**Hand-over after the visit to the school and repair-workshop buyer**

They want a hand-cranked drill for rooms where mains tools are not allowed or there is no power. It will drill wood, plastics and thin metal. Plan on 20,000 a year. It sells in the middle of the range: it must feel solid, but cost counts.

What they need:

- It takes plain round-shank bits from 0.5 to 8 mm. Changing a bit must not need a key or any other loose tool, because those get lost.
- At an easy 60 crank turns a minute the bit turns at 200 rpm or more. 30 N on the crank gives at least 0.35 N m at the bit.
- Users lean on it with up to 150 N. A jammed bit can put 1.5 N m on the drive. It also gets 100 N across the nose of the chuck or the middle of any grip, and 100 N pressing the crank towards the tool, with the body held. Nothing may yield.
- The main grip is 30 to 40 mm across in the palm, with at least 100 mm of length clear of the sweeping crank. Pupils also want to steady the tool from the side.
- It carries its own spare bits, up to the 6 mm jobber size, which is 93 mm long. They must not spill, and getting at them should take no more than 20 N from a thumb.
- It hangs on a 6 mm wall peg, fits a 370 mm drawer and weighs no more than 650 g.
- The chuck must be replaceable. Its mount is 3/8-24 UNF (9.525 mm), which their repair bench has gauges for.

Duty is about 30 holes a day, in dust and in unheated, damp sheds. They will oil it a few times a year and do nothing else.

The designer's answer:

**Four turns for one**

The two drive targets pull against each other. At 60 crank turns a minute, 200 rpm needs a ratio above 3.3. On the torque side, 30 N on a 64.5 mm crank is 1.94 N m. Divided by five that leaves 0.39 N m, too close to 0.35 once friction is paid. Divided by four it gives 0.48 N m and 240 rpm, so I take four. A plain brace, turning one for one, gives 60 rpm and is out.

A right-angle bevel pair does this in one step and puts the crank at the side, where an arm can swing. I choose 56 and 14 teeth at module 1.6, which makes the wheel 92.6 mm across. The pinion's tooth roots then start 4 mm outside an 8 mm bore. Scaled to module 1, they would leave only 1 mm.

A jam at 1.5 N m puts about 146 N on the teeth at the pinion's mean radius of 10.3 mm. Over 7.6 mm of face that is roughly 33 MPa in the wheel's teeth (146 / (7.6 × 1.47 × 0.4)). Die-cast aluminium carries this, and the teeth come out of the die finished. An iron wheel would add some 120 g and use up the mass allowance. I allow 0.3 mm backlash for paint and casting scatter. That is as much as I want, and some drills will exceed it, so the mesh's tolerances must be added up and tightened before release.

**Keeping a wide wheel level**

The wheel hangs on one 8 mm axle with 0.06 mm of play in a hub about 16 mm long, so the rim can rock 0.17 mm when new. Every 0.1 mm of bore wear adds nearly 0.3 mm. With one pinion, a hand pressing the crank down on the far side would slowly lift the teeth out of mesh.

I put a second, identical pinion under the opposite rim, running free. It takes load once the rim has sunk about 0.4 mm (0.3 / (2 tan 20°)), so it costs little friction in normal use. It comes from the same tool and runs on the front part of the rod that holds the handle. It supports the rim only above itself, not when the crank stands crosswise.

A collar on the axle sets the depth of mesh. An acetal washer and an E-clip hold the wheel down with 0.2 mm end play.

**Where the push goes**

If the pinion's hub rubbed on the frame under 150 N, it would cost about 0.11 N m (150 × 0.15 × 5.1 mm), nearly a quarter of the torque. I put a 7 mm steel ball behind the spindle instead, seated in the cone that the drill leaves at the bottom of the bore. The pinion's hub stays 0.8 mm clear of the wall. On pulling back, a boss on the pinion's heel meets the other wall after 0.6 mm.

The ball is my tightest spot. At 150 N the contact on the spindle's hardened tail reaches about 3.15 GPa and the aluminium seat about 0.29 GPa. Both are near first yield, so the ball may bed in by some hundredths. That happens at assembly and not in use: the spindle is pressed against its ball with 300 N, twice the user's push, before the pin is driven.

**A chuck without a key**

A keyed chuck fails the brief, and collets are loose parts too. I use three jaws in a 20° cone, closed by turning the shell on the 3/8-24 thread. A headed pusher stands on the spindle's tip and keeps the jaws from sliding back while the cone moves over them. An 11 mm stroke moves each jaw 4.0 mm (11 × tan 20°), so the grip runs from 0.4 to 8.4 mm. Three small springs spread the jaws. Forward drilling tends to tighten the thread.

Holding 1.5 N m on an 8 mm shank takes 2,500 N of total jaw force (1,500 / (0.15 × 4)). That is about 1,200 N of pull along the axis. Open jaws touch the cone only along lines, which would score zinc. So the zinc shell is cast round a case-hardened steel liner 1.2 mm thick, and its lip is crimped over a turned steel base. The lip carries the closing pull.

**Frame, grips and bits**

The frame is an aluminium die casting, a shallow tray 34 mm wide, and 144 mm long with its end bosses. It has a pocket for each pinion and 8 mm reamed bores. A moulded plastic frame would creep at the press fits and let the mesh open. The open pockets are the weak places, so gussets run into the bottoms of their housings.

The handle is polypropylene moulded on a steel rod, 36 mm across in the palm and hollow for bits. The magazine has 92 mm of bore, and the cap's side lobes add the rest for a 93 mm bit. The 7 and 8 mm jobber bits are too long; storing them would lengthen the tool. The ABS cap plugs in one way round. A button on a springy tongue latches it, and its walled cross hole takes the peg.

A ring 40 mm across, moulded round the handle's neck, guards the fingers. Its rim stands 3 mm behind the knob's sweep and 2 mm lower than the knob's foot. If the whole 150 N push hangs on 30 mm of that rim, the ring's root sees 18 MPa (150 × 7.6 / 65), against about 30 for polypropylene.

One knob moulding serves twice. It spins on the crank's pin, and it is pressed on the axle's lower end as the side grip. There the bore keeps its moulding draft, so I also flare the axle's end over a ledge inside.

**Making and putting together**

At 20,000 a year, dies and moulds pay. Pinions and jaws are pressed and sintered. Spindle, axle, rod, pusher and knob pin are cold formed, and the crank arm is blanked from 3 mm strip. I buy the ball, E-clip, M5 crank screw and the 2.5 mm spring pin that fixes the drive pinion. Plain greased bores suffice: 240 rpm on 8 mm is 0.1 m/s.

The chuck goes together first, with the spindle screwed in. Ball and drive pinion go into the frame, the spindle passes through and is pressed against the ball with 300 N, and the pin is driven from above. A hole underneath lets it be driven out. Next come the idler and the handle's rod, then the axle and side knob, then the wheel with its crank, washer and clip. The cap is last.

**Check against the brief**

- Bits 0.5 to 8 mm, no key: met as drawn, 0.4 to 8.4 mm, with only 0.1 mm in hand at the small end. Grip at full torque is to be tested.
- Speed: met, 240 rpm.
- Torque: not yet shown. It is 0.48 N m before friction, which may take 0.13; the losses are to be worked out, then tested.
- 150 N push: no margin at the ball; to be tested. If it beds in further in use, the spindle's tail must be dished and the bore given a steel seat.
- 1.5 N m jam: met on paper. The pin sees about 60 MPa (189 N on 3.1 mm²), where ISO 8752 asks 2,190 N of each section.
- 100 N on chuck and grips: the spindle sees 116 MPa with the chuck fully open (100 × 57 mm / 49 mm³), the handle rod 148 MPa (100 × 75 mm / 50.6 mm³), the side knob's stud 48 MPa and the crank knob's rivet neck at most 163 MPa. I estimate 110 MPa in the frame, 140 at a peak, against a yield of 160; this must be confirmed for the handle's load at that 75 mm. To be tested.
- 100 N pressing on the crank: at most 272 MPa in the arm at its screw hole, against 355. The axle sees 131 MPa, against about 180 for C10C before cold forming. Met on paper for these two; the wheel's web and the frame's post are to be tested.
- Main grip: met, 36 mm in the palm, with about 119 mm clear of the crank, cap included, and 113 mm of that behind the finger guard. The arm's rivet passes only 4 mm above the handle's front flange and the knob about 10 mm above its neck, so fingers must stay behind them. Pupils' fingers would slide forward on a bare neck, so the guard stands just behind the knob's sweep and takes 6 of the 19 mm of length to spare. It is still to be tried with small and large hands, before the handle's mould is released.
- Side steadying: met by the second knob.
- Spare bits to 6 × 93 mm: met. I estimate 12 N at most on the button; to be tested, as is the latch's hold against spilling.
- 6 mm peg: met on one about 60 mm long; the buyer must still be asked how long theirs are. The hole is 8.3 mm at its narrowest, and the side knob holds the tool off the wall.
- Length: met, 333 mm with the chuck fully open.
- Mass: about 0.55 kg by my estimate; to be weighed.
- Mount: met, 3/8-24 UNF, and the chuck unscrews as a unit.
- Damp, dust and 30 holes a day: to be tested. Spindle, axle, pinions and jaws are bare steel and rely on their oil; if they rust, they need a coating. Cold is open too: the polypropylene must be a grade that stays tough in frost.
- Price: not costed; parts and tools must be quoted before release. The liner's forming, with an anneal between blows, is the least certain item.

design.py (build123d, millimetres) builds the pieces and their assembly, and ends with product, the parts list, where each made piece names the folder of its shop programs. Its other words: bodies: what moves as one, the first standing still; joins: how the copies of a body hold; joints: a tree, each at 0 in the pose drawn; after: joints that move first; holds_by: the pair that keeps a setting, or hand, or load; stops: copies that meet at the end of a range; couples: gears, screws, belts and cables; followers: pushed along until they touch; springs: their two ends; order: each copy with the way it comes from, and how far; show: about six seconds of the product at work; stands: false if it is held, hung or bolted down; set: formed after fitting; comes_out: pulls right out; limbs: a latch, tab or flap that bends as part of its piece; yearly: how many are made in a year; spec: the ratings, loads, sizes and flows of such a product; tolerances: datums, sizes and fits that matter, by piece. Part 1 of 2:

FILE: design.py
"""Double-pinion hand drill. The spindle lies along X, the wheel's axle along Z."""
from math import acos, asin, atan, atan2, cos, degrees, hypot, pi, radians, sin, sqrt, tan

from build123d import *


# Straight bevel gears; lengths count from the point where their axes cross
MODULE, WHEEL_TEETH, PINION_TEETH = 1.6, 56, 14
PRESSURE, BACKLASH, SHIFT = radians(20), 0.3, 0.15
WHEEL_ADDENDUM, PINION_ADDENDUM, ROOT_GAP = 0.7 * MODULE, MODULE, 0.25 * MODULE
RATIO = WHEEL_TEETH / PINION_TEETH
CONE_LENGTH = MODULE * hypot(WHEEL_TEETH, PINION_TEETH) / 2
PINION_CONE = atan(1 / RATIO)
WHEEL_CONE = pi / 2 - PINION_CONE
TOE, HEEL, ROOT_FLARE = 37, 45.6, radians(1)
PINION_HUB_D, PINION_HUB_X = 12.5, 30.6
HEEL_LAND, HEEL_BOSS = 1, 0.8  # a straight land for the punch to enter; a boss that keeps the teeth off the frame
PIN_D, PIN_L, PIN_X = 2.5, 12, 33.8  # ISO 8752 spring pin

# Frame
DRAFT, POCKET_DRAFT = 2, 1.5
BOSS_R, COLLAR_R, BEAD_R, BEAD_L = 6.7, 7.1, 7.8, 4
FRAME_FRONT, FRAME_REAR = -78, 66
TRAY_X, TRAY_Y, WALL = 50, 17, 3
POINT_X, POINT_Y = 64, 2.5
POCKET_R, HOUSING_R, HEEL_PLAY, HUB_PLAY = 13.6, 15.4, 0.6, 0.8
POCKET_IN, POCKET_OUT = PINION_HUB_X - HUB_PLAY, HEEL + HEEL_BOSS + HEEL_PLAY
BEARING_X, BEARING_R, SPINE_W, SPINE_Z, GUSSET_W, GUSSET_Z = 15, 6.2, 4.6, 3, 5.5, 15  # inner bearings and ribs
POST_R, POST_Z, POST_FOOT = 7.5, 3.5, -8.7  # the boss between wheel and side knob
BORE_D, RUN, DRIFT_D = 8, 0.06, 4  # reamed bores, the play of their journals, and a hole for oil and for the pin's drift
BALL_D, TAIL_X, WELL_X, WELL_L, WELL_W = 7, 25, 22, 6.5, 5.5  # thrust ball, and the grease well over it
DRILL_POINT = radians(59)  # half the angle of a drill's point
BORE_END = TAIL_X - BALL_D / 2 * (1 + 1 / sin(DRILL_POINT))

# Wheel and crank
WHEEL_R, RIM_Z, DISC_R, DISC_STEP, CROWN_Z = 46.3, 16, 40.3, 0.6, 17.6
WEB, HUB_WEB, NECK_R, NECK_Z = 2.4, 4, 6.5, 5.5  # the web thickens toward the hub
HUB_R, HUB_Z = 8.5, 22
CRANK_R, ARM_W, ARM_T, ARM_Z, ARM_END = 64.5, 15.5, 3, 18.9, 4.5
KEY_W, KEY_PLAY = 6.1, 0.1  # the hub's key in the arm's fork
SCREW_X, SCREW_D, SCREW_L, SCREW_HOLE, SCREW_BOSS_R = 22.5, 5, 12, 5.2, 6
FORK_X, FORK_Y, ARM_TIP = HUB_R + 0.6, KEY_W / 2 + KEY_PLAY, CRANK_R + 8
ARM_SIDE = [(-FORK_X, FORK_Y, ARM_T / 2), (-ARM_END, FORK_Y, ARM_T / 2), (-ARM_END, ARM_W / 2, 2), (-ARM_TIP, ARM_W / 2, 7)]  # corners as (x, y, radius)
ARM = ARM_SIDE + [(x, -y, radius) for x, y, radius in ARM_SIDE[::-1]]
WASHER_R, WASHER_T, END_PLAY = 8.3, 1.5, 0.15
AXLE_END_D, AXLE_TOP = 6, 28.3
CLIP_D, CLIP_R, CLIP_T, CLIP_GROOVE = 5, 5.5, 0.7, 0.75  # DIN 6799 size 5
CLIP_Z = HUB_Z + WASHER_T + END_PLAY

# Knobs: outline as (radius, height)
KNOB_L, KNOB_MOUTH_R, KNOB_TUBE_R, KNOB_CUP_D = 39.5, 11.2, 6.8, 11
KNOB_SIDE = [(8.3, 0), (11, 10), (12.5, 21), (13.4, 36)]
KNOB_FLUTES, KNOB_FLUTE_R, KNOB_FLUTE_PATH = 10, 5, [(9.5, 2), (11.7, 17), (12.7, 31)]
KNOB_BORE_D, KNOB_DRAFT, KNOB_SEAT, KNOB_FLOOR, KNOB_PLAY = 7.2, 0.1, 22, 7, 0.2  # the bore is drafted from its middle both ways
HEAD_D, HEAD_T, RIVET_D, RIVET_HEAD_D, RIVET_HEAD_T = 10.2, 2.5, 5, 7.5, 1.5
ARM_HOLES = [(-SCREW_X, SCREW_HOLE), (-CRANK_R, RIVET_D + 0.1)]

# Chuck: lengths count from its nose
THREAD_D, THREAD_PITCH = 9.525, 25.4 / 24  # 3/8-24 UNF, the standard chuck mount
CHUCK_X, CHUCK_L, CHUCK_R, NOSE_R, NOSE_L, BARREL_R = -129.5, 41, 16.6, 8, 20, 16.3
CHUCK_FLUTES, CHUCK_FLUTE_R, CHUCK_FLUTE_DEPTH, CHUCK_FLUTE_END = 30, 1.6, 0.6, 37.5
LIP_R, LIP_ROUND, LIP_NICKS, NICK_DEPTH = 13.9, 2, 90, 0.25  # the serrated lip that is crimped over the base
CONE, MOUTH_R, CHAMBER_R, LINER_T, LINER_EASE = 20, 5.5, 13.2, 1.2, 0.4
TAPER = tan(radians(CONE))
CONE_L = (CHAMBER_R - MOUTH_R) / TAPER
LINER_R = CHAMBER_R + LINER_T - LINER_EASE
LINER = [(MOUTH_R + LINER_T, 0), (LINER_R, CONE_L - LINER_EASE / TAPER), (LINER_R, CONE_L), (CHAMBER_R, CONE_L)]
LINER_MOUTH = [(MOUTH_R + LINER_EASE, LINER_EASE / TAPER), (MOUTH_R + LINER_EASE, 0)]
BASE_D, BASE_SEAT, BASE_BACK, BASE_BOSS_D, BASE_CHAMFER = 29.5, 31, 40.4, 21, 1.1
CHAMBER = [(CHAMBER_R, CONE_L), (CHAMBER_R + 0.25, BASE_SEAT), (BASE_D / 2, BASE_SEAT), (BASE_D / 2 + 0.15, CHUCK_L)]
JAW_L, JAW_R, JAW_LAND, JAW_LEAD, JAW_PROUD, STROKE = 17, 9, 0.2, 1.5, 5, 11  # grips 0.4 to 8.4
JAW_ROUND = 0.5  # the long edges, which are corners of the powder die
JAW_TIP_R = MOUTH_R - JAW_PROUD * TAPER
JAW = [(0, JAW_LEAD), (JAW_LEAD, 0), (JAW_TIP_R, 0), (JAW_R, (JAW_R - JAW_TIP_R) / TAPER), (JAW_R, JAW_L), (0, JAW_L)]
JAW_X, JAW_OPEN = STROKE / 2 - JAW_PROUD, STROKE / 2 * TAPER  # the chuck stands half open
SEAT_D, SEAT_DEPTH, SEAT_X, SEAT_R = 3.4, 3.6, 12, 4.4  # the springs press where the cone backs the jaws
JAW_SEATS = [Rot(0, 0, 60 * side) * Pos(SEAT_R, 0, SEAT_X) * Rot(90 * side, 0, 0) for side in (1, -1)]
SPRING_D, SPRING_WIRE, SPRING_FREE = 3.2, 0.4, 16
SPRING_L = 2 * SEAT_DEPTH + sqrt(3) * JAW_OPEN
PUSHER_D, PUSHER_T, STEM_D, STEM_L, STEM_HOLE_D, STEM_HOLE_L = 18, 3, 4, 7, 4.2, 8
STEM_LEAD_D, NEST_D, NEST_DEPTH = 5, 18.5, 1.5  # a nest in the base centres the pusher while the chuck is off
SPINDLE_X = CHUCK_X + JAW_X + JAW_L + PUSHER_T
SPINDLE_L, THREAD_L = -TAIL_X - SPINDLE_X, FRAME_FRONT - 2.2 - SPINDLE_X
BASE_FRONT = SPINDLE_X - CHUCK_X + STROKE / 2 - NEST_DEPTH

# Handle and cap: outlines as (length, radius)
HANDLE_X, HANDLE_L, FLANGE_R, SEAM_R = 66.5, 115, 13.4, 16.3
HANDLE_SIDE = [(3, FLANGE_R), (8, 11.7), (14, 11.1), (24, 12.3), (41, 15.2), (61, 17.2), (85, 18.1), (101, 17.6), (HANDLE_L, SEAM_R)]
HANDLE_FLUTES, HANDLE_FLUTE_R, HANDLE_FLUTE_PATH = 10, 11, [(22, 12.2), (56, 15.9), (90, 17.1)]
GUARD, GUARD_ROUND = [(13.4, 10), (18.2, 10), (17.6, 12.4), (17.2, 20), (14.4, 20), (14, 12.4)], 1.2  # behind the crank knob's sweep
ROD_GRIP, NECK_CORE = 23, [(0, 6.2), (19, 6.5), (19, 8.3), (0, 8.6)]
MAGAZINE = [(ROD_GRIP, 8.5), (42, 12), (62, 13.2), (HANDLE_L, 13.7)]  # takes jobber bits to 6 x 93
KEEL_W, KEEL_L, KEEL_R = 2, 50, 9.5
BUTTON_X, BUTTON_D, BUTTON_R, BUTTON_HOLE_D, DISH_Z = 12, 7.8, 15.5, 8.4, 15.2
CAP_L, CAP_END_R, HANG_D, HANG_X = 16.3, 14.2, 9, 7.5
CAP_GROOVES, CAP_GROOVE_STEP = 8, 13.5
SKIRT_L, SKIRT_OPPOSITE, SKIRT_SHORT = 38.5, 33.5, 4  # at the button, opposite it, and in the two notches between
SKIRT_R, SKIRT_BORE_R, SKIRT_DRAFT = 14.65, 12.5, 0.45
NOTCH_W, NOTCH_MOUTH, PRONG_POINT = 6, 18, 10
SKIRT_PLAY, RIM_PLAY, RIM_LAND, RIM_BEVEL = 0.15, 0.6, 0.5, 4
TONGUE_W, TONGUE_ROOT, TONGUE_TIP, SLOT_W, TONGUE_TRAVEL = 9.5, 28, 7, 1.5, 1.6

# Headed pins: outlines as (radius, length); but for the spindle's thread and the axle's end
# Straight knurls are rolled 0.15 deep and drawn at their blank's diameter; their crests rise to 0.15 over it and bite by that much more
JOURNAL_R, KNURL_R = (BORE_D - RUN) / 2, (BORE_D + 0.02) / 2
SPINDLE = [(THREAD_D / 2 - 0.8, 0), (THREAD_D / 2, 0.8), (THREAD_D / 2, THREAD_L), (JOURNAL_R, THREAD_L + 1.2),
           (JOURNAL_R, SPINDLE_L - 0.5), (JOURNAL_R - 0.5, SPINDLE_L)]
AXLE_COLLAR_R, STUD_R, STUD_Z = 6.5, KNOB_BORE_D / 2 + KNOB_DRAFT + 0.05, POST_FOOT - KNOB_SEAT
FLARE_R, FLARE_T, FLARE_HOLE_R = 4.8, 1, 2.5
GREASE_FROM, GREASE_TO, GREASE_DEPTH = 11, 16.5, 0.3
AXLE_STUD = [(STUD_R, STUD_Z), (STUD_R, POST_FOOT), (KNURL_R, POST_FOOT + 0.8), (KNURL_R, POST_Z), (AXLE_COLLAR_R, POST_Z)]
AXLE_JOURNAL = [(AXLE_COLLAR_R, NECK_Z), (JOURNAL_R, NECK_Z), (JOURNAL_R, GREASE_FROM), (JOURNAL_R - GREASE_DEPTH, GREASE_FROM + 1),
                (JOURNAL_R - GREASE_DEPTH, GREASE_TO - 1), (JOURNAL_R, GREASE_TO), (JOURNAL_R, HUB_Z - 0.6), (JOURNAL_R - 0.4, HUB_Z - 0.2),
                (AXLE_END_D / 2, HUB_Z - 0.2), (AXLE_END_D / 2, AXLE_TOP - 0.8), (AXLE_END_D / 2 - 0.8, AXLE_TOP)]
ROD_X = BORE_END + (JOURNAL_R - 1) / tan(DRILL_POINT)  # the rod is pressed home, to the bottom of its bore
ROD_L, ROD_STEP = HANDLE_X + ROD_GRIP - ROD_X, POCKET_OUT + 1.5 - ROD_X
ROD = [(JOURNAL_R - 1, 0), (JOURNAL_R, 1.2), (JOURNAL_R, ROD_STEP), (KNURL_R, ROD_STEP + 0.3), (KNURL_R, ROD_L - 0.5), (KNURL_R - 0.5, ROD_L)]
ROD_GROOVE_D, ROD_GROOVE_W, ROD_GROOVES = 7, 2.5, (ROD_L - 13, ROD_L - 7)
KNOB_PIN_R, KNOB_PIN_L = (KNOB_BORE_D - KNOB_PLAY) / 2, KNOB_SEAT + 3 * KNOB_PLAY
KNOB_PIN = [(RIVET_D / 2, 0), (KNOB_PIN_R, 0), (KNOB_PIN_R, KNOB_PIN_L), (HEAD_D / 2, KNOB_PIN_L), (HEAD_D / 2, KNOB_PIN_L + HEAD_T)]
PUSHER = [(PUSHER_D / 2 - 0.4, -PUSHER_T), (PUSHER_D / 2, 0.4 - PUSHER_T), (PUSHER_D / 2, 0), (STEM_D / 2 + 0.4, 0), (STEM_D / 2, 0.4),
          (STEM_D / 2, STEM_L - 0.5), (STEM_D / 2 - 0.5, STEM_L)]

AXIS_Z = KNOB_L - POST_FOOT
FOOT = (Align.CENTER, Align.CENTER, Align.MIN)


def half_tooth(teeth, cone, shift, polar):
    """Half the angle that a spherical involute tooth spans, at the angle polar from its gear's axis."""
    base = asin(sin(cone) * cos(PRESSURE))
    involute = lambda a: acos(min(1, cos(a) / cos(base))) / sin(base) - acos(min(1, tan(base) / tan(a)))
    thickness = MODULE * (pi / 2 + 2 * shift * tan(PRESSURE)) - BACKLASH / 2
    return thickness / (MODULE * teeth) + involute(cone) - involute(polar)


def flute(path, radius):
    """Cutter for a round-ended flute whose bottom follows an arc through three points of the XZ plane."""
    with BuildPart() as cutter:
        with BuildLine(Plane.XZ) as bottom:
            ThreePointArc(*path)
        arc = bottom.line.edge()
        outward = [(arc @ u - arc.arc_center).normalized() for u in (0, 1)]
        start, end = [Plane(arc @ u + outward[u] * radius, outward[u], arc % u) for u in (0, 1)]
        with BuildSketch(start):
            Circle(radius)
        sweep(path=arc)
        with Locations(end):
            Sphere(radius, arc_size1=0, align=FOOT)
    return cutter.part


def pin(outline):
    """A round piece along Z, from its outline as (radius, height)."""
    with BuildPart() as piece:
        with BuildSketch(Plane.XZ):
            Polygon((0, outline[0][1]), *outline, (0, outline[-1][1]), align=None)
        revolve(axis=Axis.Z)
    return piece.part


def drilled(diameter, depth):
    """A blind hole along +Z, with the drill's point beyond its depth."""
    with BuildPart() as hole:
        with BuildSketch(Plane.XZ):
            Polygon((0, 0), (diameter / 2, 0), (diameter / 2, depth), (0, depth + diameter / 2 / tan(DRILL_POINT)), align=None)
        revolve(axis=Axis.Z)
    return hole.part


def frame_casting():
    floor, tray_end = WALL - BOSS_R, POCKET_IN - WALL
    with BuildPart() as frame:
        # the tray's body, whose pointed ends are cored from below
        with BuildSketch():
            Polygon((-POINT_X, -POINT_Y), (-TRAY_X, -TRAY_Y), (TRAY_X, -TRAY_Y), (POINT_X, -POINT_Y),
                    (POINT_X, POINT_Y), (TRAY_X, TRAY_Y), (-TRAY_X, TRAY_Y), (-POINT_X, POINT_Y), align=None)
        extrude(amount=-BOSS_R, taper=DRAFT)
        fillet(frame.faces().sort_by(Axis.Z)[0].edges(), 0.8)
        with BuildSketch(Plane.XY.offset(-BOSS_R)):
            Polygon((TRAY_X, 4 - TRAY_Y), (POINT_X - 2.5, -1), (POINT_X - 2.5, 1), (TRAY_X, TRAY_Y - 4), align=None)
            mirror(about=Plane.YZ)
        extrude(amount=BOSS_R - WALL, taper=DRAFT, mode=Mode.SUBTRACT)
        # pinion housings
        with BuildPart():
            with BuildSketch() as section:
                Polygon((tray_end, 0), (TRAY_X + 0.3, 0), (TRAY_X - 0.3, HOUSING_R), (tray_end + 0.6, HOUSING_R), align=None)
                fillet(section.vertices().group_by(Axis.Y)[-1], 1.5)
            revolve(axis=Axis.X, revolution_arc=-180)
            mirror(about=Plane.YZ)
        # gussets run from the post and from the end bosses into the bottom of each housing
        with BuildPart():
            with BuildSketch(Plane.XZ):
                Polygon((POST_R, floor), (POST_R, POST_FOOT + 0.5), (tray_end, -GUSSET_Z), (TRAY_X, -GUSSET_Z), (POINT_X - 1, 1 - BOSS_R),
                        (POINT_X - 1, floor), align=None)
                mirror(about=Plane.YZ)
            extrude(amount=GUSSET_W, both=True)
            with BuildSketch():
                Rectangle(2 * POINT_X, GUSSET_W)
            extrude(amount=-GUSSET_Z, taper=DRAFT, mode=Mode.INTERSECT)
        # the tray's hollow, with a plinth for each inner bearing
        with BuildPart(mode=Mode.SUBTRACT) as hollow:
            with BuildSketch() as plan:
                Rectangle(2 * tray_end, 2 * (TRAY_Y - WALL))
                with Locations((-tray_end, 0), (tray_end, 0)):
                    Rectangle(2 * (tray_end - BEARING_X), 2 * BEARING_R + 0.2, mode=Mode.SUBTRACT)
                fillet(plan.vertices(), 1.5)
            extrude(amount=floor, taper=DRAFT)
            fillet(hollow.faces().sort_by(Axis.Z)[0].edges(), 0.6)
        # inner bearings and beaded end bosses
        for side, end in ((-1, -FRAME_FRONT), (1, FRAME_REAR)):
            with BuildSketch() as section:
                outline = [(BEARING_X + 1, 0), (end, 0), (end, BEAD_R), (end - BEAD_L, BEAD_R), (end - BEAD_L, BOSS_R - 0.1),
                           (TRAY_X + 1, BOSS_R - 0.1), (TRAY_X - 0.5, COLLAR_R), (POCKET_OUT - 1, COLLAR_R),
                           (POCKET_IN + 1, BEARING_R), (BEARING_X + 2.5, BEARING_R)]
                Polygon(*[(side * x, r) for x, r in outline][::side], align=None)
                for x, radius in ((end, 2.2), (end - BEAD_L, 1.15)):
                    fillet(section.vertices().sort_by_distance((side * x, BEAD_R, 0))[0], radius)
            revolve(axis=Axis.X)
        # post and spine
        with BuildSketch(Plane.XY.offset(floor)):
            Rectangle(2 * (BEARING_X + 3), SPINE_W)
        extrude(amount=SPINE_Z - floor, taper=DRAFT)
        with BuildSketch(Plane.XZ):
            Polygon((0, POST_FOOT), (POST_R + 0.5, POST_FOOT), (POST_R + 1.2, -BOSS_R), (POST_R + 0.8, floor), (POST_R, floor + 0.8),
                    (POST_R - 0.3, POST_Z), (0, POST_Z), align=None)
        revolve(axis=Axis.Z)
        with PolarLocations(0, 2):
            add(pinion_pocket(), mode=Mode.SUBTRACT)
        add(drift_hole(), mode=Mode.SUBTRACT)
        with BuildSketch(Plane.XY.offset(BEARING_R)):
            with Locations((-WELL_X, 0)):
                RectangleRounded(WELL_L, WELL_W, 2)
        extrude(amount=-1.5 * BEARING_R, taper=3, mode=Mode.SUBTRACT)
    return frame.part


def pinion_pocket():
    """The room of one pinion; its end walls lean by the draft."""
    reach = POCKET_R + 1
    below, above = (tan(radians(POCKET_DRAFT)) * height for height in (reach - BOSS_R, reach + BOSS_R))
    with BuildPart() as pocket:
        with BuildSketch(Plane.XZ):
            Polygon((POCKET_IN + below, -reach), (POCKET_OUT - below, -reach), (POCKET_OUT + above, reach), (POCKET_IN - above, reach), align=None)
        extrude(amount=reach, both=True)
        with BuildSketch(Plane.YZ):
            Circle(POCKET_R)
        extrude(amount=TRAY_X, mode=Mode.INTERSECT)
        fillet(pocket.edges().filter_by(GeomType.ELLIPSE), 1.2)
    return pocket.part


def drift_hole():  # under the pinion's pin
    with BuildPart() as hole:
        with Locations((-PIN_X, 0, -HOUSING_R)):
            Cone(DRIFT_D / 2 + 0.2, DRIFT_D / 2, HOUSING_R - POCKET_R + 0.3, align=FOOT)
    return hole.part


def make_frame():
    with BuildPart() as frame:
        add(frame_casting())
        for side, end in ((-1, -FRAME_FRONT), (1, FRAME_REAR)):
            with Locations(Pos(side * end, 0, 0) * Rot(0, -90 * side, 0)):
                add(drilled(BORE_D, end - BORE_END - BORE_D / 2 / tan(DRILL_POINT)), mode=Mode.SUBTRACT)
        Hole(BORE_D / 2)
    return frame.part


def wheel_casting():
    tip, root = WHEEL_CONE + WHEEL_ADDENDUM / CONE_LENGTH, WHEEL_CONE - (PINION_ADDENDUM + ROOT_GAP) / CONE_LENGTH
    disc_z, outer, boss_z = RIM_Z + DISC_STEP, WHEEL_R - 0.2, ARM_Z + ARM_T - SCREW_L
    with BuildPart() as wheel:
        with BuildSketch(Plane.XZ) as section:
            Polygon((0, NECK_Z), (NECK_R, NECK_Z), (NECK_R + 0.4, CROWN_Z - HUB_WEB), (TOE - 1.5, disc_z - WEB), (TOE, TOE / tan(tip)),
                    (outer, outer / tan(tip)), (WHEEL_R, RIM_Z), (DISC_R + DISC_STEP, RIM_Z), (DISC_R, disc_z), (HUB_R + 0.2, CROWN_Z),
                    (HUB_R, HUB_Z), (0, HUB_Z), align=None)
            fillet([v for v in section.vertices() if 0 < v.X < TOE and RIM_Z - HUB_WEB < v.Y < ARM_Z], 1.2)
        revolve(axis=Axis.Z)
        polars = [root, tip + 0.01]
        turns = [pi / WHEEL_TEETH - half_tooth(WHEEL_TEETH, WHEEL_CONE, -SHIFT, p) for p in polars]
        with BuildPart(mode=Mode.PRIVATE) as gap:
            for x in (TOE - 2, WHEEL_R + 1):
                right = [(x * tan(t), x / tan(p) / cos(t)) for p, t in zip(polars, turns)]
                left = [(-y, z) for y, z in right]
                with BuildSketch(Plane.YZ.offset(x)):
                    Polygon(*right[::-1], *left, align=None)
            loft(ruled=True)
        with PolarLocations(0, WHEEL_TEETH, start_angle=180 / WHEEL_TEETH):
            add(gap.part, mode=Mode.SUBTRACT)
        # screw boss, above and below the web
        with Locations((-SCREW_X, 0, disc_z)):
            Cone(SCREW_BOSS_R + 0.8, SCREW_BOSS_R, ARM_Z - disc_z, align=FOOT)
        with Locations((-SCREW_X, 0, boss_z)):
            Cone(SCREW_D, SCREW_D + 0.2, disc_z - boss_z, align=FOOT)
        fillet([e for e in wheel.edges() if RIM_Z - HUB_WEB < e.center().Z < CROWN_Z and (e.bounding_box().center() - (-SCREW_X, 0, RIM_Z)).length < 2], 0.8)
        # seat for the arm's fork, with a key left standing in it
        with BuildSketch(Plane.XY.offset(ARM_Z)):
            with Locations((0.4 - ARM_END, 0)):
                Rectangle(HUB_R, 3 * HUB_R, align=(Align.MAX, Align.CENTER))
            Rectangle(3 * HUB_R, KEY_W, mode=Mode.SUBTRACT)
        extrude(amount=HUB_Z - ARM_Z, taper=-DRAFT, mode=Mode.SUBTRACT)
    return wheel.part

def make_wheel():
    with BuildPart() as wheel:
        add(wheel_casting())
        with Locations(Pos(0, 0, NECK_Z) * Rot(180, 0, 0)):
            CounterSinkHole(BORE_D / 2, BORE_D / 2 + 0.5, counter_sink_angle=90)
        with Locations((-SCREW_X, 0)):
            Hole(SCREW_D / 2)
    return wheel.part

def pinion_blank():
    tip, root = PINION_CONE + PINION_ADDENDUM / CONE_LENGTH, PINION_CONE - (WHEEL_ADDENDUM + ROOT_GAP) / CONE_LENGTH
    base = asin(sin(PINION_CONE) * cos(PRESSURE))
    flank = [(p, half_tooth(PINION_TEETH, PINION_CONE, SHIFT, p)) for p in (base, (base + tip) / 2, tip)]
    flank.insert(0, (root, flank[0][1] + ROOT_FLARE))
    with BuildPart() as pinion:
        for x in (TOE, HEEL - HEEL_LAND):
            with BuildSketch(Plane.YZ.offset(x)):
                with BuildLine():
                    for k in range(PINION_TEETH):
                        side = lambda tooth, way: [Vector(x * tan(p), 0).rotate(Axis.Z, degrees(2 * pi * tooth / PINION_TEETH + way * t)) for p, t in flank]
                        rise, fall = side(k, -1), side(k, 1)
                        Line(rise[:2])
                        ThreePointArc(rise[1:])
                        Line(rise[3], fall[3])
                        ThreePointArc(fall[:0:-1])
                        Polyline(fall[1], fall[0], side(k + 1, -1)[0])
                make_face()
        loft(ruled=True)
        extrude(pinion.faces().sort_by(Axis.X)[-1], HEEL_LAND)
        with BuildSketch(Plane.YZ.offset(HEEL)):
            Circle(PINION_HUB_D / 2)
        extrude(amount=HEEL_BOSS, taper=30)
        with BuildSketch(Plane.YZ.offset(PINION_HUB_X)):
            Circle(PINION_HUB_D / 2)
        extrude(amount=TOE - PINION_HUB_X)
    return pinion.part


def make_pinion():
    with BuildPart() as pinion:
        add(pinion_blank())
        with Locations(Plane.YZ.offset(HEEL)):
            Hole(BORE_D / 2)
        with Locations((PIN_X, 0)):
            Hole(PIN_D / 2)
    return pinion.part


def make_spindle():
    with BuildPart() as spindle:
        add(pin(SPINDLE))
        add(drilled(STEM_HOLE_D, STEM_HOLE_L), mode=Mode.SUBTRACT)
        Cone(STEM_LEAD_D / 2, 0, STEM_LEAD_D / 2, align=FOOT, mode=Mode.SUBTRACT)
        with Locations(Plane.YZ.shift_origin((0, 0, -PIN_X - SPINDLE_X))):
            Hole(PIN_D / 2)
    return spindle.part


def make_axle():
    with BuildPart() as axle:
        add(pin([(FLARE_R, STUD_Z - FLARE_T), (FLARE_R, STUD_Z), *AXLE_STUD, *AXLE_JOURNAL]))
        with Locations((0, 0, STUD_Z - FLARE_T)):  # the hollow end is flared over the side knob's ledge
            Cylinder(FLARE_HOLE_R, 2 * FLARE_T, align=FOOT, mode=Mode.SUBTRACT)
        with BuildSketch(Plane.XY.offset(CLIP_Z)):
            Circle(AXLE_END_D)
            Circle(CLIP_D / 2, mode=Mode.SUBTRACT)
        extrude(amount=CLIP_GROOVE, mode=Mode.SUBTRACT)
    return axle.part


def make_handle_rod():
    with BuildPart() as rod:
        add(pin(ROD))
        # grooves that the handle's plastic fills
        with BuildSketch(*[Plane.XY.offset(z) for z in ROD_GROOVES]):
            Circle(BORE_D)
            Circle(ROD_GROOVE_D / 2, mode=Mode.SUBTRACT)
        extrude(amount=ROD_GROOVE_W, mode=Mode.SUBTRACT)
    return rod.part


def make_knob_pin():
    rivet = [(RIVET_HEAD_D / 2 - 0.8, -ARM_T - RIVET_HEAD_T), (RIVET_HEAD_D / 2, -ARM_T - 0.7), (RIVET_HEAD_D / 2, -ARM_T), (RIVET_D / 2, -ARM_T)]
    return pin(rivet + KNOB_PIN)


def make_pusher():
    return pin(PUSHER)


def make_cone_liner():  # the hard face on which the jaws slide
    with BuildPart() as liner:
        with BuildSketch(Plane.XZ):
            Polygon(*LINER, *LINER_MOUTH, align=None)
        revolve(axis=Axis.Z)
    return liner.part


def shell_blank():
    """The chuck's shell as it is cast round the liner, with its lip still straight."""
    with BuildPart() as shell:
        with BuildSketch(Plane.XZ) as section:
            Polygon((NOSE_R, 0), (BARREL_R, NOSE_L), (CHUCK_R, CHUCK_L), *CHAMBER[::-1], *LINER[-2::-1], align=None)
            fillet(section.vertices().sort_by_distance((NOSE_R, 0, 0))[0], 1.2)
        revolve(axis=Axis.Z)
        with BuildPart(mode=Mode.PRIVATE) as groove:
            lean = degrees(atan2(CHUCK_R - BARREL_R, CHUCK_L - NOSE_L))
            with Locations(Pos(BARREL_R + CHUCK_FLUTE_R - CHUCK_FLUTE_DEPTH, 0, NOSE_L) * Rot(0, lean, 0)):
                Cylinder(CHUCK_FLUTE_R, 2 * (CHUCK_FLUTE_END - NOSE_L))
            chamfer(groove.faces().sort_by(Axis.Z)[-1].edges(), 0.8)
        with PolarLocations(0, CHUCK_FLUTES):
            add(groove.part, mode=Mode.SUBTRACT)
    return shell.part


def make_chuck_shell():
    root = BASE_BACK - BASE_CHAMFER
    with BuildPart() as shell:
        add(shell_blank())
        with BuildSketch(Plane.XZ):
            Polygon(*CHAMBER[-2:], (LIP_R, CHUCK_L), (LIP_R, root + BASE_D / 2 - LIP_R), (BASE_D / 2, root), align=None)
        revolve(axis=Axis.Z)
        fillet(shell.edges().group_by(Axis.Z)[-1].sort_by(SortBy.LENGTH)[-1], LIP_ROUND)
        # V-nicks across the lip's round
        nick = Pos(CHUCK_R - LIP_ROUND, 0, CHUCK_L - LIP_ROUND) * Rot(0, -50, 0) * Pos(LIP_ROUND - NICK_DEPTH, 0, 0) * Rot(0, 0, -45)
        with PolarLocations(0, LIP_NICKS):
            with Locations(nick):
                Box(0.6, 0.6, 3, align=(Align.MIN, Align.MIN, Align.CENTER), mode=Mode.SUBTRACT)
    return shell.part


def make_chuck_base():
    # its rim carries a straight knurl
    with BuildPart() as base:
        with Locations((0, 0, BASE_SEAT)):
            Cylinder(BASE_D / 2, BASE_BACK - BASE_SEAT, align=FOOT)
        chamfer(base.edges().filter_by(GeomType.CIRCLE).sort_by(Axis.Z)[0], 0.4)
        chamfer(base.edges().filter_by(GeomType.CIRCLE).sort_by(Axis.Z)[-1], BASE_CHAMFER)
        with Locations((0, 0, BASE_FRONT)):
            Cylinder(BASE_BOSS_D / 2, BASE_SEAT - BASE_FRONT, align=FOOT)
            Cylinder(NEST_D / 2, NEST_DEPTH, align=FOOT, mode=Mode.SUBTRACT)
        Hole(THREAD_D / 2)
    return base.part


def jaw_blank():
    with BuildPart() as jaw:
        with BuildSketch(Plane.XZ.rotated((0, 0, -60))):
            Polygon(*JAW, align=None)
        revolve(axis=Axis.Z, revolution_arc=120)
        split(bisect_by=Plane.YZ.offset(JAW_LAND))
        fillet([e for e in jaw.edges() if abs(e.center().Y) > JAW_TIP_R and 0 < e.center().Z < JAW_L - 1], JAW_ROUND)
    return jaw.part


def make_jaw():
    with BuildPart() as jaw:
        add(jaw_blank())
        with Locations(*JAW_SEATS):
            add(drilled(SEAT_D, SEAT_DEPTH), mode=Mode.SUBTRACT)
    return jaw.part


def make_jaw_spring():
    with BuildPart() as spring:
        Cylinder(SPRING_D / 2, SPRING_L, align=FOOT)
        Hole(SPRING_D / 2 - SPRING_WIRE)
    return spring.part


def make_crank_arm():
    with BuildPart() as arm:
        with BuildSketch() as outline:
            Polygon(*[corner[:2] for corner in ARM], align=None)
            for x, y, radius in ARM:
                fillet(outline.vertices().sort_by_distance((x, y, 0))[0], radius)
        extrude(amount=ARM_T)
        for x, diameter in ARM_HOLES:
            with Locations((x, 0)):
                Hole(diameter / 2)
    return arm.part


def make_knob():
    with BuildPart() as knob:
        with BuildSketch(Plane.XZ):
            with BuildLine():
                Spline(KNOB_SIDE)
                TangentArc(KNOB_SIDE[-1], (KNOB_MOUTH_R + 0.6, KNOB_L), tangent=(-0.03, 1))
                Polyline((KNOB_MOUTH_R + 0.6, KNOB_L), (KNOB_CUP_D / 2 + 0.15, KNOB_L), (KNOB_CUP_D / 2 - 0.15, KNOB_SEAT),
                         (KNOB_BORE_D / 2 + KNOB_DRAFT, KNOB_SEAT), (KNOB_BORE_D / 2, KNOB_SEAT / 2), (KNOB_BORE_D / 2 + KNOB_DRAFT, 0), KNOB_SIDE[0])
            make_face()
            with Locations((KNOB_TUBE_R - 0.5, 0)):  # a ring that cores out the foot
                Trapezoid(1.6, KNOB_FLOOR - 2, 87, align=(Align.CENTER, Align.MIN), mode=Mode.SUBTRACT)
        revolve(axis=Axis.Z)
        with PolarLocations(0, KNOB_FLUTES):
            add(flute(KNOB_FLUTE_PATH, KNOB_FLUTE_R), mode=Mode.SUBTRACT)
        # four pockets between tube, wall and ribs
        with BuildPart(mode=Mode.SUBTRACT):
            with BuildSketch(Plane.XZ):
                Polygon((KNOB_TUBE_R + 0.5, KNOB_FLOOR), (KNOB_TUBE_R + 1.7, KNOB_FLOOR), (KNOB_MOUTH_R - 1, KNOB_SEAT),
                        (KNOB_MOUTH_R, KNOB_L), (KNOB_TUBE_R, KNOB_L), align=None)
            revolve(axis=Axis.Z)
            for plane in (Plane.XZ, Plane.YZ):
                with BuildSketch(plane):
                    Polygon((-0.85, 0), (0.85, 0), (0.45, KNOB_L), (-0.45, KNOB_L), align=None)
                extrude(amount=KNOB_MOUTH_R + 1, both=True, mode=Mode.SUBTRACT)
    return knob.part


def make_thrust_washer():
    with BuildPart() as washer:
        with BuildSketch(Plane.XZ):
            Polygon((AXLE_END_D / 2 + 0.15, 0), (WASHER_R, 0), (WASHER_R - 0.1, WASHER_T), (WASHER_R - 0.9, WASHER_T), (WASHER_R - 1.3, 0.9),
                    (CLIP_R + 0.4, 0.9), (CLIP_R, WASHER_T), (AXLE_END_D / 2 + 0.15, WASHER_T), align=None)
        revolve(axis=Axis.Z)
    return washer.part


def handle_body():
    with BuildPart() as handle:
        with BuildSketch():
            with BuildLine():
                Polyline((HANDLE_L, SEAM_R), (HANDLE_L, 0), (0, 0), (0, FLANGE_R - 1.6))
                ThreePointArc((0, FLANGE_R - 1.6), (1, FLANGE_R - 0.1), HANDLE_SIDE[0])
                Spline(HANDLE_SIDE)
            make_face()
        revolve(axis=Axis.X)
        # finger guard
        with BuildSketch() as guard:
            Polygon(*GUARD, align=None)
            fillet(guard.vertices().group_by(Axis.Y)[-1], GUARD_ROUND)
        revolve(axis=Axis.X)
        with Locations(*[Rot(360 * k / HANDLE_FLUTES, 0, 0) for k in range(HANDLE_FLUTES)]):
            add(flute(HANDLE_FLUTE_PATH, HANDLE_FLUTE_R), mode=Mode.SUBTRACT)
        with Locations((HANDLE_L - BUTTON_X, 0, 0)):
            Cylinder(BUTTON_HOLE_D / 2, DISH_Z, align=FOOT, mode=Mode.SUBTRACT)
        with Locations((HANDLE_L - BUTTON_X, 0, DISH_Z)):
            Cone(BUTTON_HOLE_D / 2, BUTTON_HOLE_D / 2 + 2.5, 4, align=FOOT, mode=Mode.SUBTRACT)
    return handle.part


def prong(length, play, end_play):
    """Half of the skirt's outline: its point and flanks steer the bits into the notches."""
    tip, notch = -length - end_play, -SKIRT_SHORT - end_play
    with BuildPart() as half:
        with BuildSketch(Plane.XZ):
            Polygon((0, 0), (0, SEAM_R), (tip, SEAM_R), (tip, SKIRT_R - SKIRT_DRAFT - RIM_LAND - end_play),
                    (tip + PRONG_POINT, NOTCH_MOUTH / 2 - play), (notch, NOTCH_W / 2 - play), (notch, 0), align=None)
        extrude(amount=SEAM_R, both=True)
        with BuildSketch():
            Polygon((tip, 0.4), (tip, -0.4), (0, tip), (0, -tip), align=None)
        extrude(amount=SEAM_R, mode=Mode.INTERSECT)
    return half.part


def scoop(play=0, end_play=0):
    """The cap's skirt, solid: two prongs hold it square; their lengths differ, so that it goes home one way round only."""
    with BuildPart() as skirt:
        add([prong(SKIRT_L, play, end_play), Rot(180, 0, 0) * prong(SKIRT_OPPOSITE, play, end_play)])
        with Locations(Rot(0, -90, 0)):
            Cone(SKIRT_R + play, SKIRT_R + play - SKIRT_DRAFT, SKIRT_L + 1.5, align=FOOT, mode=Mode.INTERSECT)
    return skirt.part


def magazine():
    """The room for bits; a step in its wall hides the skirt's rim from them."""
    with BuildPart() as room:
        with BuildSketch():
            Polygon((HANDLE_L, 0), *MAGAZINE[::-1], (ROD_GRIP, 0), align=None)
        revolve(axis=Axis.X)
        with Locations((HANDLE_L, 0, 0)):
            add(scoop(SKIRT_PLAY, RIM_PLAY))
        # keels keep them to either side of the skirt's points
        with BuildSketch(Plane.YZ.offset(ROD_GRIP)):
            with Locations((0, KEEL_R)):
                Rectangle(KEEL_W, SEAM_R - KEEL_R, align=(Align.CENTER, Align.MIN))
            mirror(about=Plane.XZ)
        extrude(amount=KEEL_L, taper=0.5, mode=Mode.SUBTRACT)
    return room.part


def neck_pockets():
    """Four pockets, open to the front, core out the neck."""
    with BuildPart() as pockets:
        with BuildSketch():
            Polygon(*NECK_CORE, align=None)
        revolve(axis=Axis.X)
        for plane in (Plane.XY, Plane.XZ):
            with BuildSketch(plane):
                Polygon((0, -1.2), (ROD_GRIP, -1.5), (ROD_GRIP, 1.5), (0, 1.2), align=None)
            extrude(amount=SEAM_R, both=True, mode=Mode.SUBTRACT)
    return pockets.part


def rod_in_handle():
    return Pos(ROD_X - HANDLE_X, 0, 0) * Rot(0, 90, 0) * make_handle_rod()


def make_handle():
    room = [magazine(), neck_pockets(), rod_in_handle()]
    with BuildPart() as handle:
        add(handle_body())
        add(room, mode=Mode.SUBTRACT)
    return handle.part


def cap_room():
    """The cap's hollow; a wall runs round the hanging hole."""
    with BuildPart() as room:
        with BuildSketch():
            Polygon((-SKIRT_L, 0), (CAP_L - 2, 0), (CAP_L - 2.6, CAP_END_R - 3.5), (CAP_L - 3.6, CAP_END_R - 2.5), (0, SKIRT_BORE_R),
                    (-SKIRT_L, SKIRT_BORE_R + SKIRT_DRAFT), align=None)
        revolve(axis=Axis.X)
        with BuildSketch():
            with Locations((HANG_X, 0)):
                Circle(HANG_D / 2 + 1.3)
            with Locations((CAP_L, 0)):
                Circle(HANG_D / 2 + 1.5)
            make_hull()
        extrude(amount=SEAM_R, both=True, mode=Mode.SUBTRACT)
    return room.part


def hanging_hole():
    with BuildPart() as hole:
        with Locations((HANG_X, 0)):
            Cone(HANG_D / 2 - 0.35, HANG_D / 2, 2 * SEAM_R)
    return hole.part


def make_cap():
    with BuildPart() as cap:
        with BuildSketch() as section:
            with BuildLine():
                Polyline((CAP_L, 0), (0, 0), (0, SEAM_R), (1.3, SEAM_R - 0.03), (CAP_L - 1.3, CAP_END_R - 0.2))
                TangentArc((CAP_L, 0), (CAP_L - 1.3, CAP_END_R - 0.2), tangent=(0, 1))
            make_face()
            fillet(section.vertices().sort_by(Axis.X)[-2], 3)
        revolve(axis=Axis.X)
        # grip grooves on both sides
        with BuildPart(mode=Mode.PRIVATE) as groove:
            with Locations(Pos(2, SEAM_R - 0.2, 0) * Rot(0, 0, -9.3) * Rot(0, 90, 0)):
                Cylinder(0.7, CAP_L, align=FOOT)
        with Locations(*[Rot(side + CAP_GROOVE_STEP * (k - (CAP_GROOVES - 1) / 2), 0, 0) for side in (0, 180) for k in range(CAP_GROOVES)]):
            add(groove.part, mode=Mode.SUBTRACT)
        add(scoop())
        # button, with a ramp that leads it into the handle
        with BuildPart():
            with Locations((-BUTTON_X, 0, 0)):
                Cylinder(BUTTON_D / 2, BUTTON_R + 1, align=FOOT)
            with BuildSketch():
                foot = -BUTTON_X - BUTTON_D / 2
                Polygon((foot - 0.5, 0), (0, 0), (0, BUTTON_R), (-BUTTON_X, BUTTON_R), (foot - 0.5, SKIRT_R - 0.5), align=None)
            revolve(axis=Axis.X, mode=Mode.INTERSECT)
        add(cap_room(), mode=Mode.SUBTRACT)
        # a bevel inside each notch's end lifts the longest bits off the wall
        with BuildPart(mode=Mode.SUBTRACT):
            for x, radius, width in ((0, SKIRT_R - SKIRT_DRAFT / 2 - RIM_LAND, NOTCH_W), (RIM_BEVEL, SKIRT_BORE_R - 0.2, NOTCH_W - 2)):
                with BuildSketch(Plane.YZ.offset(x - SKIRT_SHORT)):
                    Rectangle(2 * radius, width)
            loft(ruled=True)
        # the slot that frees the tongue
        with BuildSketch():
            with Locations((-TONGUE_ROOT, 0)):
                Rectangle(TONGUE_ROOT - TONGUE_TIP + SLOT_W, TONGUE_W + 2 * SLOT_W, align=(Align.MIN, Align.CENTER))
                Rectangle(TONGUE_ROOT - TONGUE_TIP, TONGUE_W, align=(Align.MIN, Align.CENTER), mode=Mode.SUBTRACT)
        extrude(amount=SEAM_R, mode=Mode.SUBTRACT)
        # a rib under the tongue stops it before it is bent too far
        for x, width, height, lean in ((-TONGUE_TIP - 2, 1.2, 1, 0), (HANG_X - HANG_D / 2, 1.6, 7, 0.15)):
            with BuildSketch(Plane.YZ.offset(x)):
                with Locations((0, SKIRT_BORE_R - TONGUE_TRAVEL + lean)):
                    Rectangle(width, height, align=(Align.CENTER, Align.MAX))
        loft(ruled=True)
        add(hanging_hole(), mode=Mode.SUBTRACT)
    return cap.part


def make_crank_screw():  # ISO 7045 M5 x 12
    with BuildPart() as screw:
        with BuildSketch(Plane.XZ):
            with BuildLine():
                Polyline((0, 3.7), (0, -SCREW_L), (SCREW_D / 2, -SCREW_L), (SCREW_D / 2, 0), (4.75, 0), (4.75, 1.6))
                TangentArc((0, 3.7), (4.75, 1.6), tangent=(1, 0))
            make_face()
        revolve(axis=Axis.Z)
        with BuildSketch(Plane.XY.offset(3.7)):
            Rectangle(4.6, 1)
            Rectangle(1, 4.6)
        extrude(amount=-2, mode=Mode.SUBTRACT)
    return screw.part


def make_e_clip():
    with BuildPart() as clip:
        with BuildSketch():
            Circle(CLIP_R)
            Circle(CLIP_D / 2, mode=Mode.SUBTRACT)
            Polygon((-2.05, 0), (2.05, 0), (2.05, 2), (4, CLIP_R), (-4, CLIP_R), (-2.05, 2), align=None, mode=Mode.SUBTRACT)
        extrude(amount=CLIP_T)
    return clip.part

def make_pinion_pin():  # ISO 8752
    with BuildPart() as spring_pin:
        Cylinder(PIN_D / 2, PIN_L)
        chamfer(spring_pin.edges().filter_by(GeomType.CIRCLE), 0.3)
        Hole(PIN_D / 2 - 0.5)
    return spring_pin.part


def make_thrust_ball():
    with BuildPart() as ball:
        Sphere(BALL_D / 2)
    return ball.part


def on_axis(x):
    """Place for a piece whose own Z lies along the spindle; its own X points up."""
    return Pos(x, 0, AXIS_Z) * Rot(0, 90, 0) * Rot(0, 0, 180)


CENTRE = Pos(0, 0, AXIS_Z)

JAW_PLACES = [on_axis(CHUCK_X + JAW_X) * Rot(0, 0, 120 * k) * Pos(JAW_OPEN, 0, 0) for k in range(3)]
SPRING_PLACES = [place * JAW_SEATS[0] * Pos(0, 0, SEAT_DEPTH) * Rot(180, 0, 0) for place in JAW_PLACES]
CAP_X = HANDLE_X + HANDLE_L

if __name__ == "__main__":
    pinion, knob, jaw, jaw_spring = make_pinion(), make_knob(), make_jaw(), make_jaw_spring()
    assembly = Compound(children=[
        CENTRE * make_frame(),  # Frame-1
        CENTRE * make_wheel(),  # Wheel-1
        CENTRE * make_axle(),  # Axle-1
        CENTRE * Pos(0, 0, HUB_Z) * make_thrust_washer(),  # Thrust washer-1
        CENTRE * Pos(0, 0, CLIP_Z) * make_e_clip(),  # E-clip-1
        CENTRE * Rot(0, 0, 180) * pinion,  # Pinion-1
        CENTRE * pinion,  # Pinion-2
        CENTRE * Pos(-PIN_X, 0, 0) * make_pinion_pin(),  # Pinion pin-1
        on_axis(SPINDLE_X) * make_spindle(),  # Spindle-1
        on_axis(BALL_D / 2 - TAIL_X) * make_thrust_ball(),  # Thrust ball-1
        on_axis(CHUCK_X) * make_chuck_shell(),  # Chuck shell-1
        on_axis(CHUCK_X) * make_cone_liner(),  # Cone liner-1
        on_axis(CHUCK_X) * make_chuck_base(),  # Chuck base-1
        on_axis(SPINDLE_X) * make_pusher(),  # Pusher-1
        *[place * jaw for place in JAW_PLACES],  # Jaw
        *[place * jaw_spring for place in SPRING_PLACES],  # Jaw spring
        CENTRE * Pos(0, 0, ARM_Z) * make_crank_arm(),  # Crank arm-1
        CENTRE * Pos(-SCREW_X, 0, ARM_Z + ARM_T) * make_crank_screw(),  # Crank screw, thread lock-1
        CENTRE * Pos(-CRANK_R, 0, ARM_Z + ARM_T) * make_knob_pin(),  # Knob pin-1
        CENTRE * Pos(-CRANK_R, 0, ARM_Z + ARM_T + KNOB_PLAY) * knob,  # Knob-1
        CENTRE * Pos(0, 0, POST_FOOT) * Rot(180, 0, 0) * knob,  # Knob-2
        on_axis(ROD_X) * make_handle_rod(),  # Handle rod-1
        CENTRE * Pos(HANDLE_X, 0, 0) * make_handle(),  # Handle-1
        CENTRE * Pos(CAP_X, 0, 0) * make_cap(),  # Cap-1
    ])

X, Y, Z = Vector(1, 0, 0), Vector(0, 1, 0), Vector(0, 0, 1)
MIDDLE = CENTRE.position
CHUCK_TURN = STROKE / 2 / THREAD_PITCH * 360
CHUCK_OFF = (BASE_BACK + CHUCK_X - SPINDLE_X) / THREAD_PITCH * 360
JAW_SLIDE = STROKE / 2 / cos(radians(CONE))
TONGUE_BEND = 4.2


def way(place, x, y, z):
    return (place * Pos(x, y, z)).position - place.position


def thread(male, diameter, pitch, start, end):
    return {"male": male, "d": diameter, "pitch": pitch, "from": [0, 0, start], "to": [0, 0, end]}


def put(copy, direction, travel):
    return {"put": [copy], "from": direction, "travel": travel}


product = {
    "name": "Double-pinion hand drill",
    "yearly": 20000,
    "pieces": {
        "Frame": {"folder": "frame", "material": "aluminium A380", "finish": "#232326 paint"},
        "Wheel": {"folder": "wheel", "material": "aluminium A380", "finish": "#cf2f2a paint"},
        "Axle": {"folder": "axle", "material": "cold-heading steel C10C", "finish": "steel", "set": True},
        "Thrust washer": {"folder": "thrust_washer", "material": "acetal (POM)", "finish": "black plastic"},
        "Pinion": {"folder": "pinion", "material": "sintered steel", "finish": "steel"},
        "Spindle": {"folder": "spindle", "material": "steel C45", "finish": "steel",
                    "threads": [thread(True, THREAD_D, THREAD_PITCH, 0, THREAD_L)]},
        "Chuck shell": {"folder": "chuck_shell", "material": "zinc", "finish": "nickel", "set": True},  # ZP3
        "Cone liner": {"folder": "cone_liner", "material": "cold-heading steel C10C", "finish": "steel"},
        "Chuck base": {"folder": "chuck_base", "material": "free-cutting steel 11SMnPb30", "finish": "blackened steel",
                       "threads": [thread(False, THREAD_D, THREAD_PITCH, BASE_FRONT + NEST_DEPTH, BASE_BACK)]},
        "Pusher": {"folder": "pusher", "material": "cold-heading steel C10C", "finish": "blackened steel"},
        "Jaw": {"folder": "jaw", "material": "sintered steel", "finish": "steel"},
        "Jaw spring": {"folder": "jaw_spring", "material": "spring steel", "finish": "steel"},
        "Crank arm": {"folder": "crank_arm", "material": "structural steel S355", "finish": "zinc steel"},
        "Knob pin": {"folder": "knob_pin", "material": "cold-heading steel C10C", "finish": "zinc steel", "set": True},
        "Knob": {"folder": "knob", "material": "PP", "finish": "#47474c plastic"},
        "Handle rod": {"folder": "handle_rod", "material": "steel C45", "finish": "zinc steel"},
        "Handle": {"folder": "handle", "material": "PP", "finish": "#4c4d50 plastic"},
        "Cap": {"folder": "cap", "material": "ABS", "finish": "#c8402f plastic"},
        "Crank screw, thread lock": {"bought": "ISO7045 M5x12", "finish": "zinc steel"},
        "E-clip": {"bought": "DIN6799 5", "finish": "blackened steel"},
        "Thrust ball": {"bought": "BALL 7"},
        "Pinion pin": {"bought": "spring pin ISO 8752 2.5 x 12", "material": "spring steel", "finish": "blackened steel", "grams": 0.3},
    },
    "bodies": {
        "frame": ["Frame-1"],
        "wheel": ["Wheel-1", "Crank arm-1", "Crank screw, thread lock-1", "Knob pin-1"],
        "crank knob": ["Knob-1"],
        "spindle": ["Spindle-1", "Pinion-1", "Pinion pin-1"],
        "pusher": ["Pusher-1"],
        "idler": ["Pinion-2"],
        # the springs turn with the chuck, but sit in the jaws and travel with them
        "chuck": ["Chuck shell-1", "Cone liner-1", "Chuck base-1", "Jaw spring-1", "Jaw spring-2", "Jaw spring-3"],
        **{f"jaw {k}": [f"Jaw-{k}"] for k in (1, 2, 3)},
        "cap": ["Cap-1"],
    },
    "joins": [
        ["Axle-1", "Frame-1", "press"], ["Axle-1", "Knob-2", "press"],
        ["Handle rod-1", "Frame-1", "press"], ["Handle-1", "Handle rod-1", "overmould"],
        ["Pinion pin-1", "Pinion-1", "press"], ["Pinion pin-1", "Spindle-1", "press"],
        ["Knob pin-1", "Crank arm-1", "stake"],
        ["Chuck shell-1", "Cone liner-1", "overmould"], ["Chuck shell-1", "Chuck base-1", "crimp"],
    ],
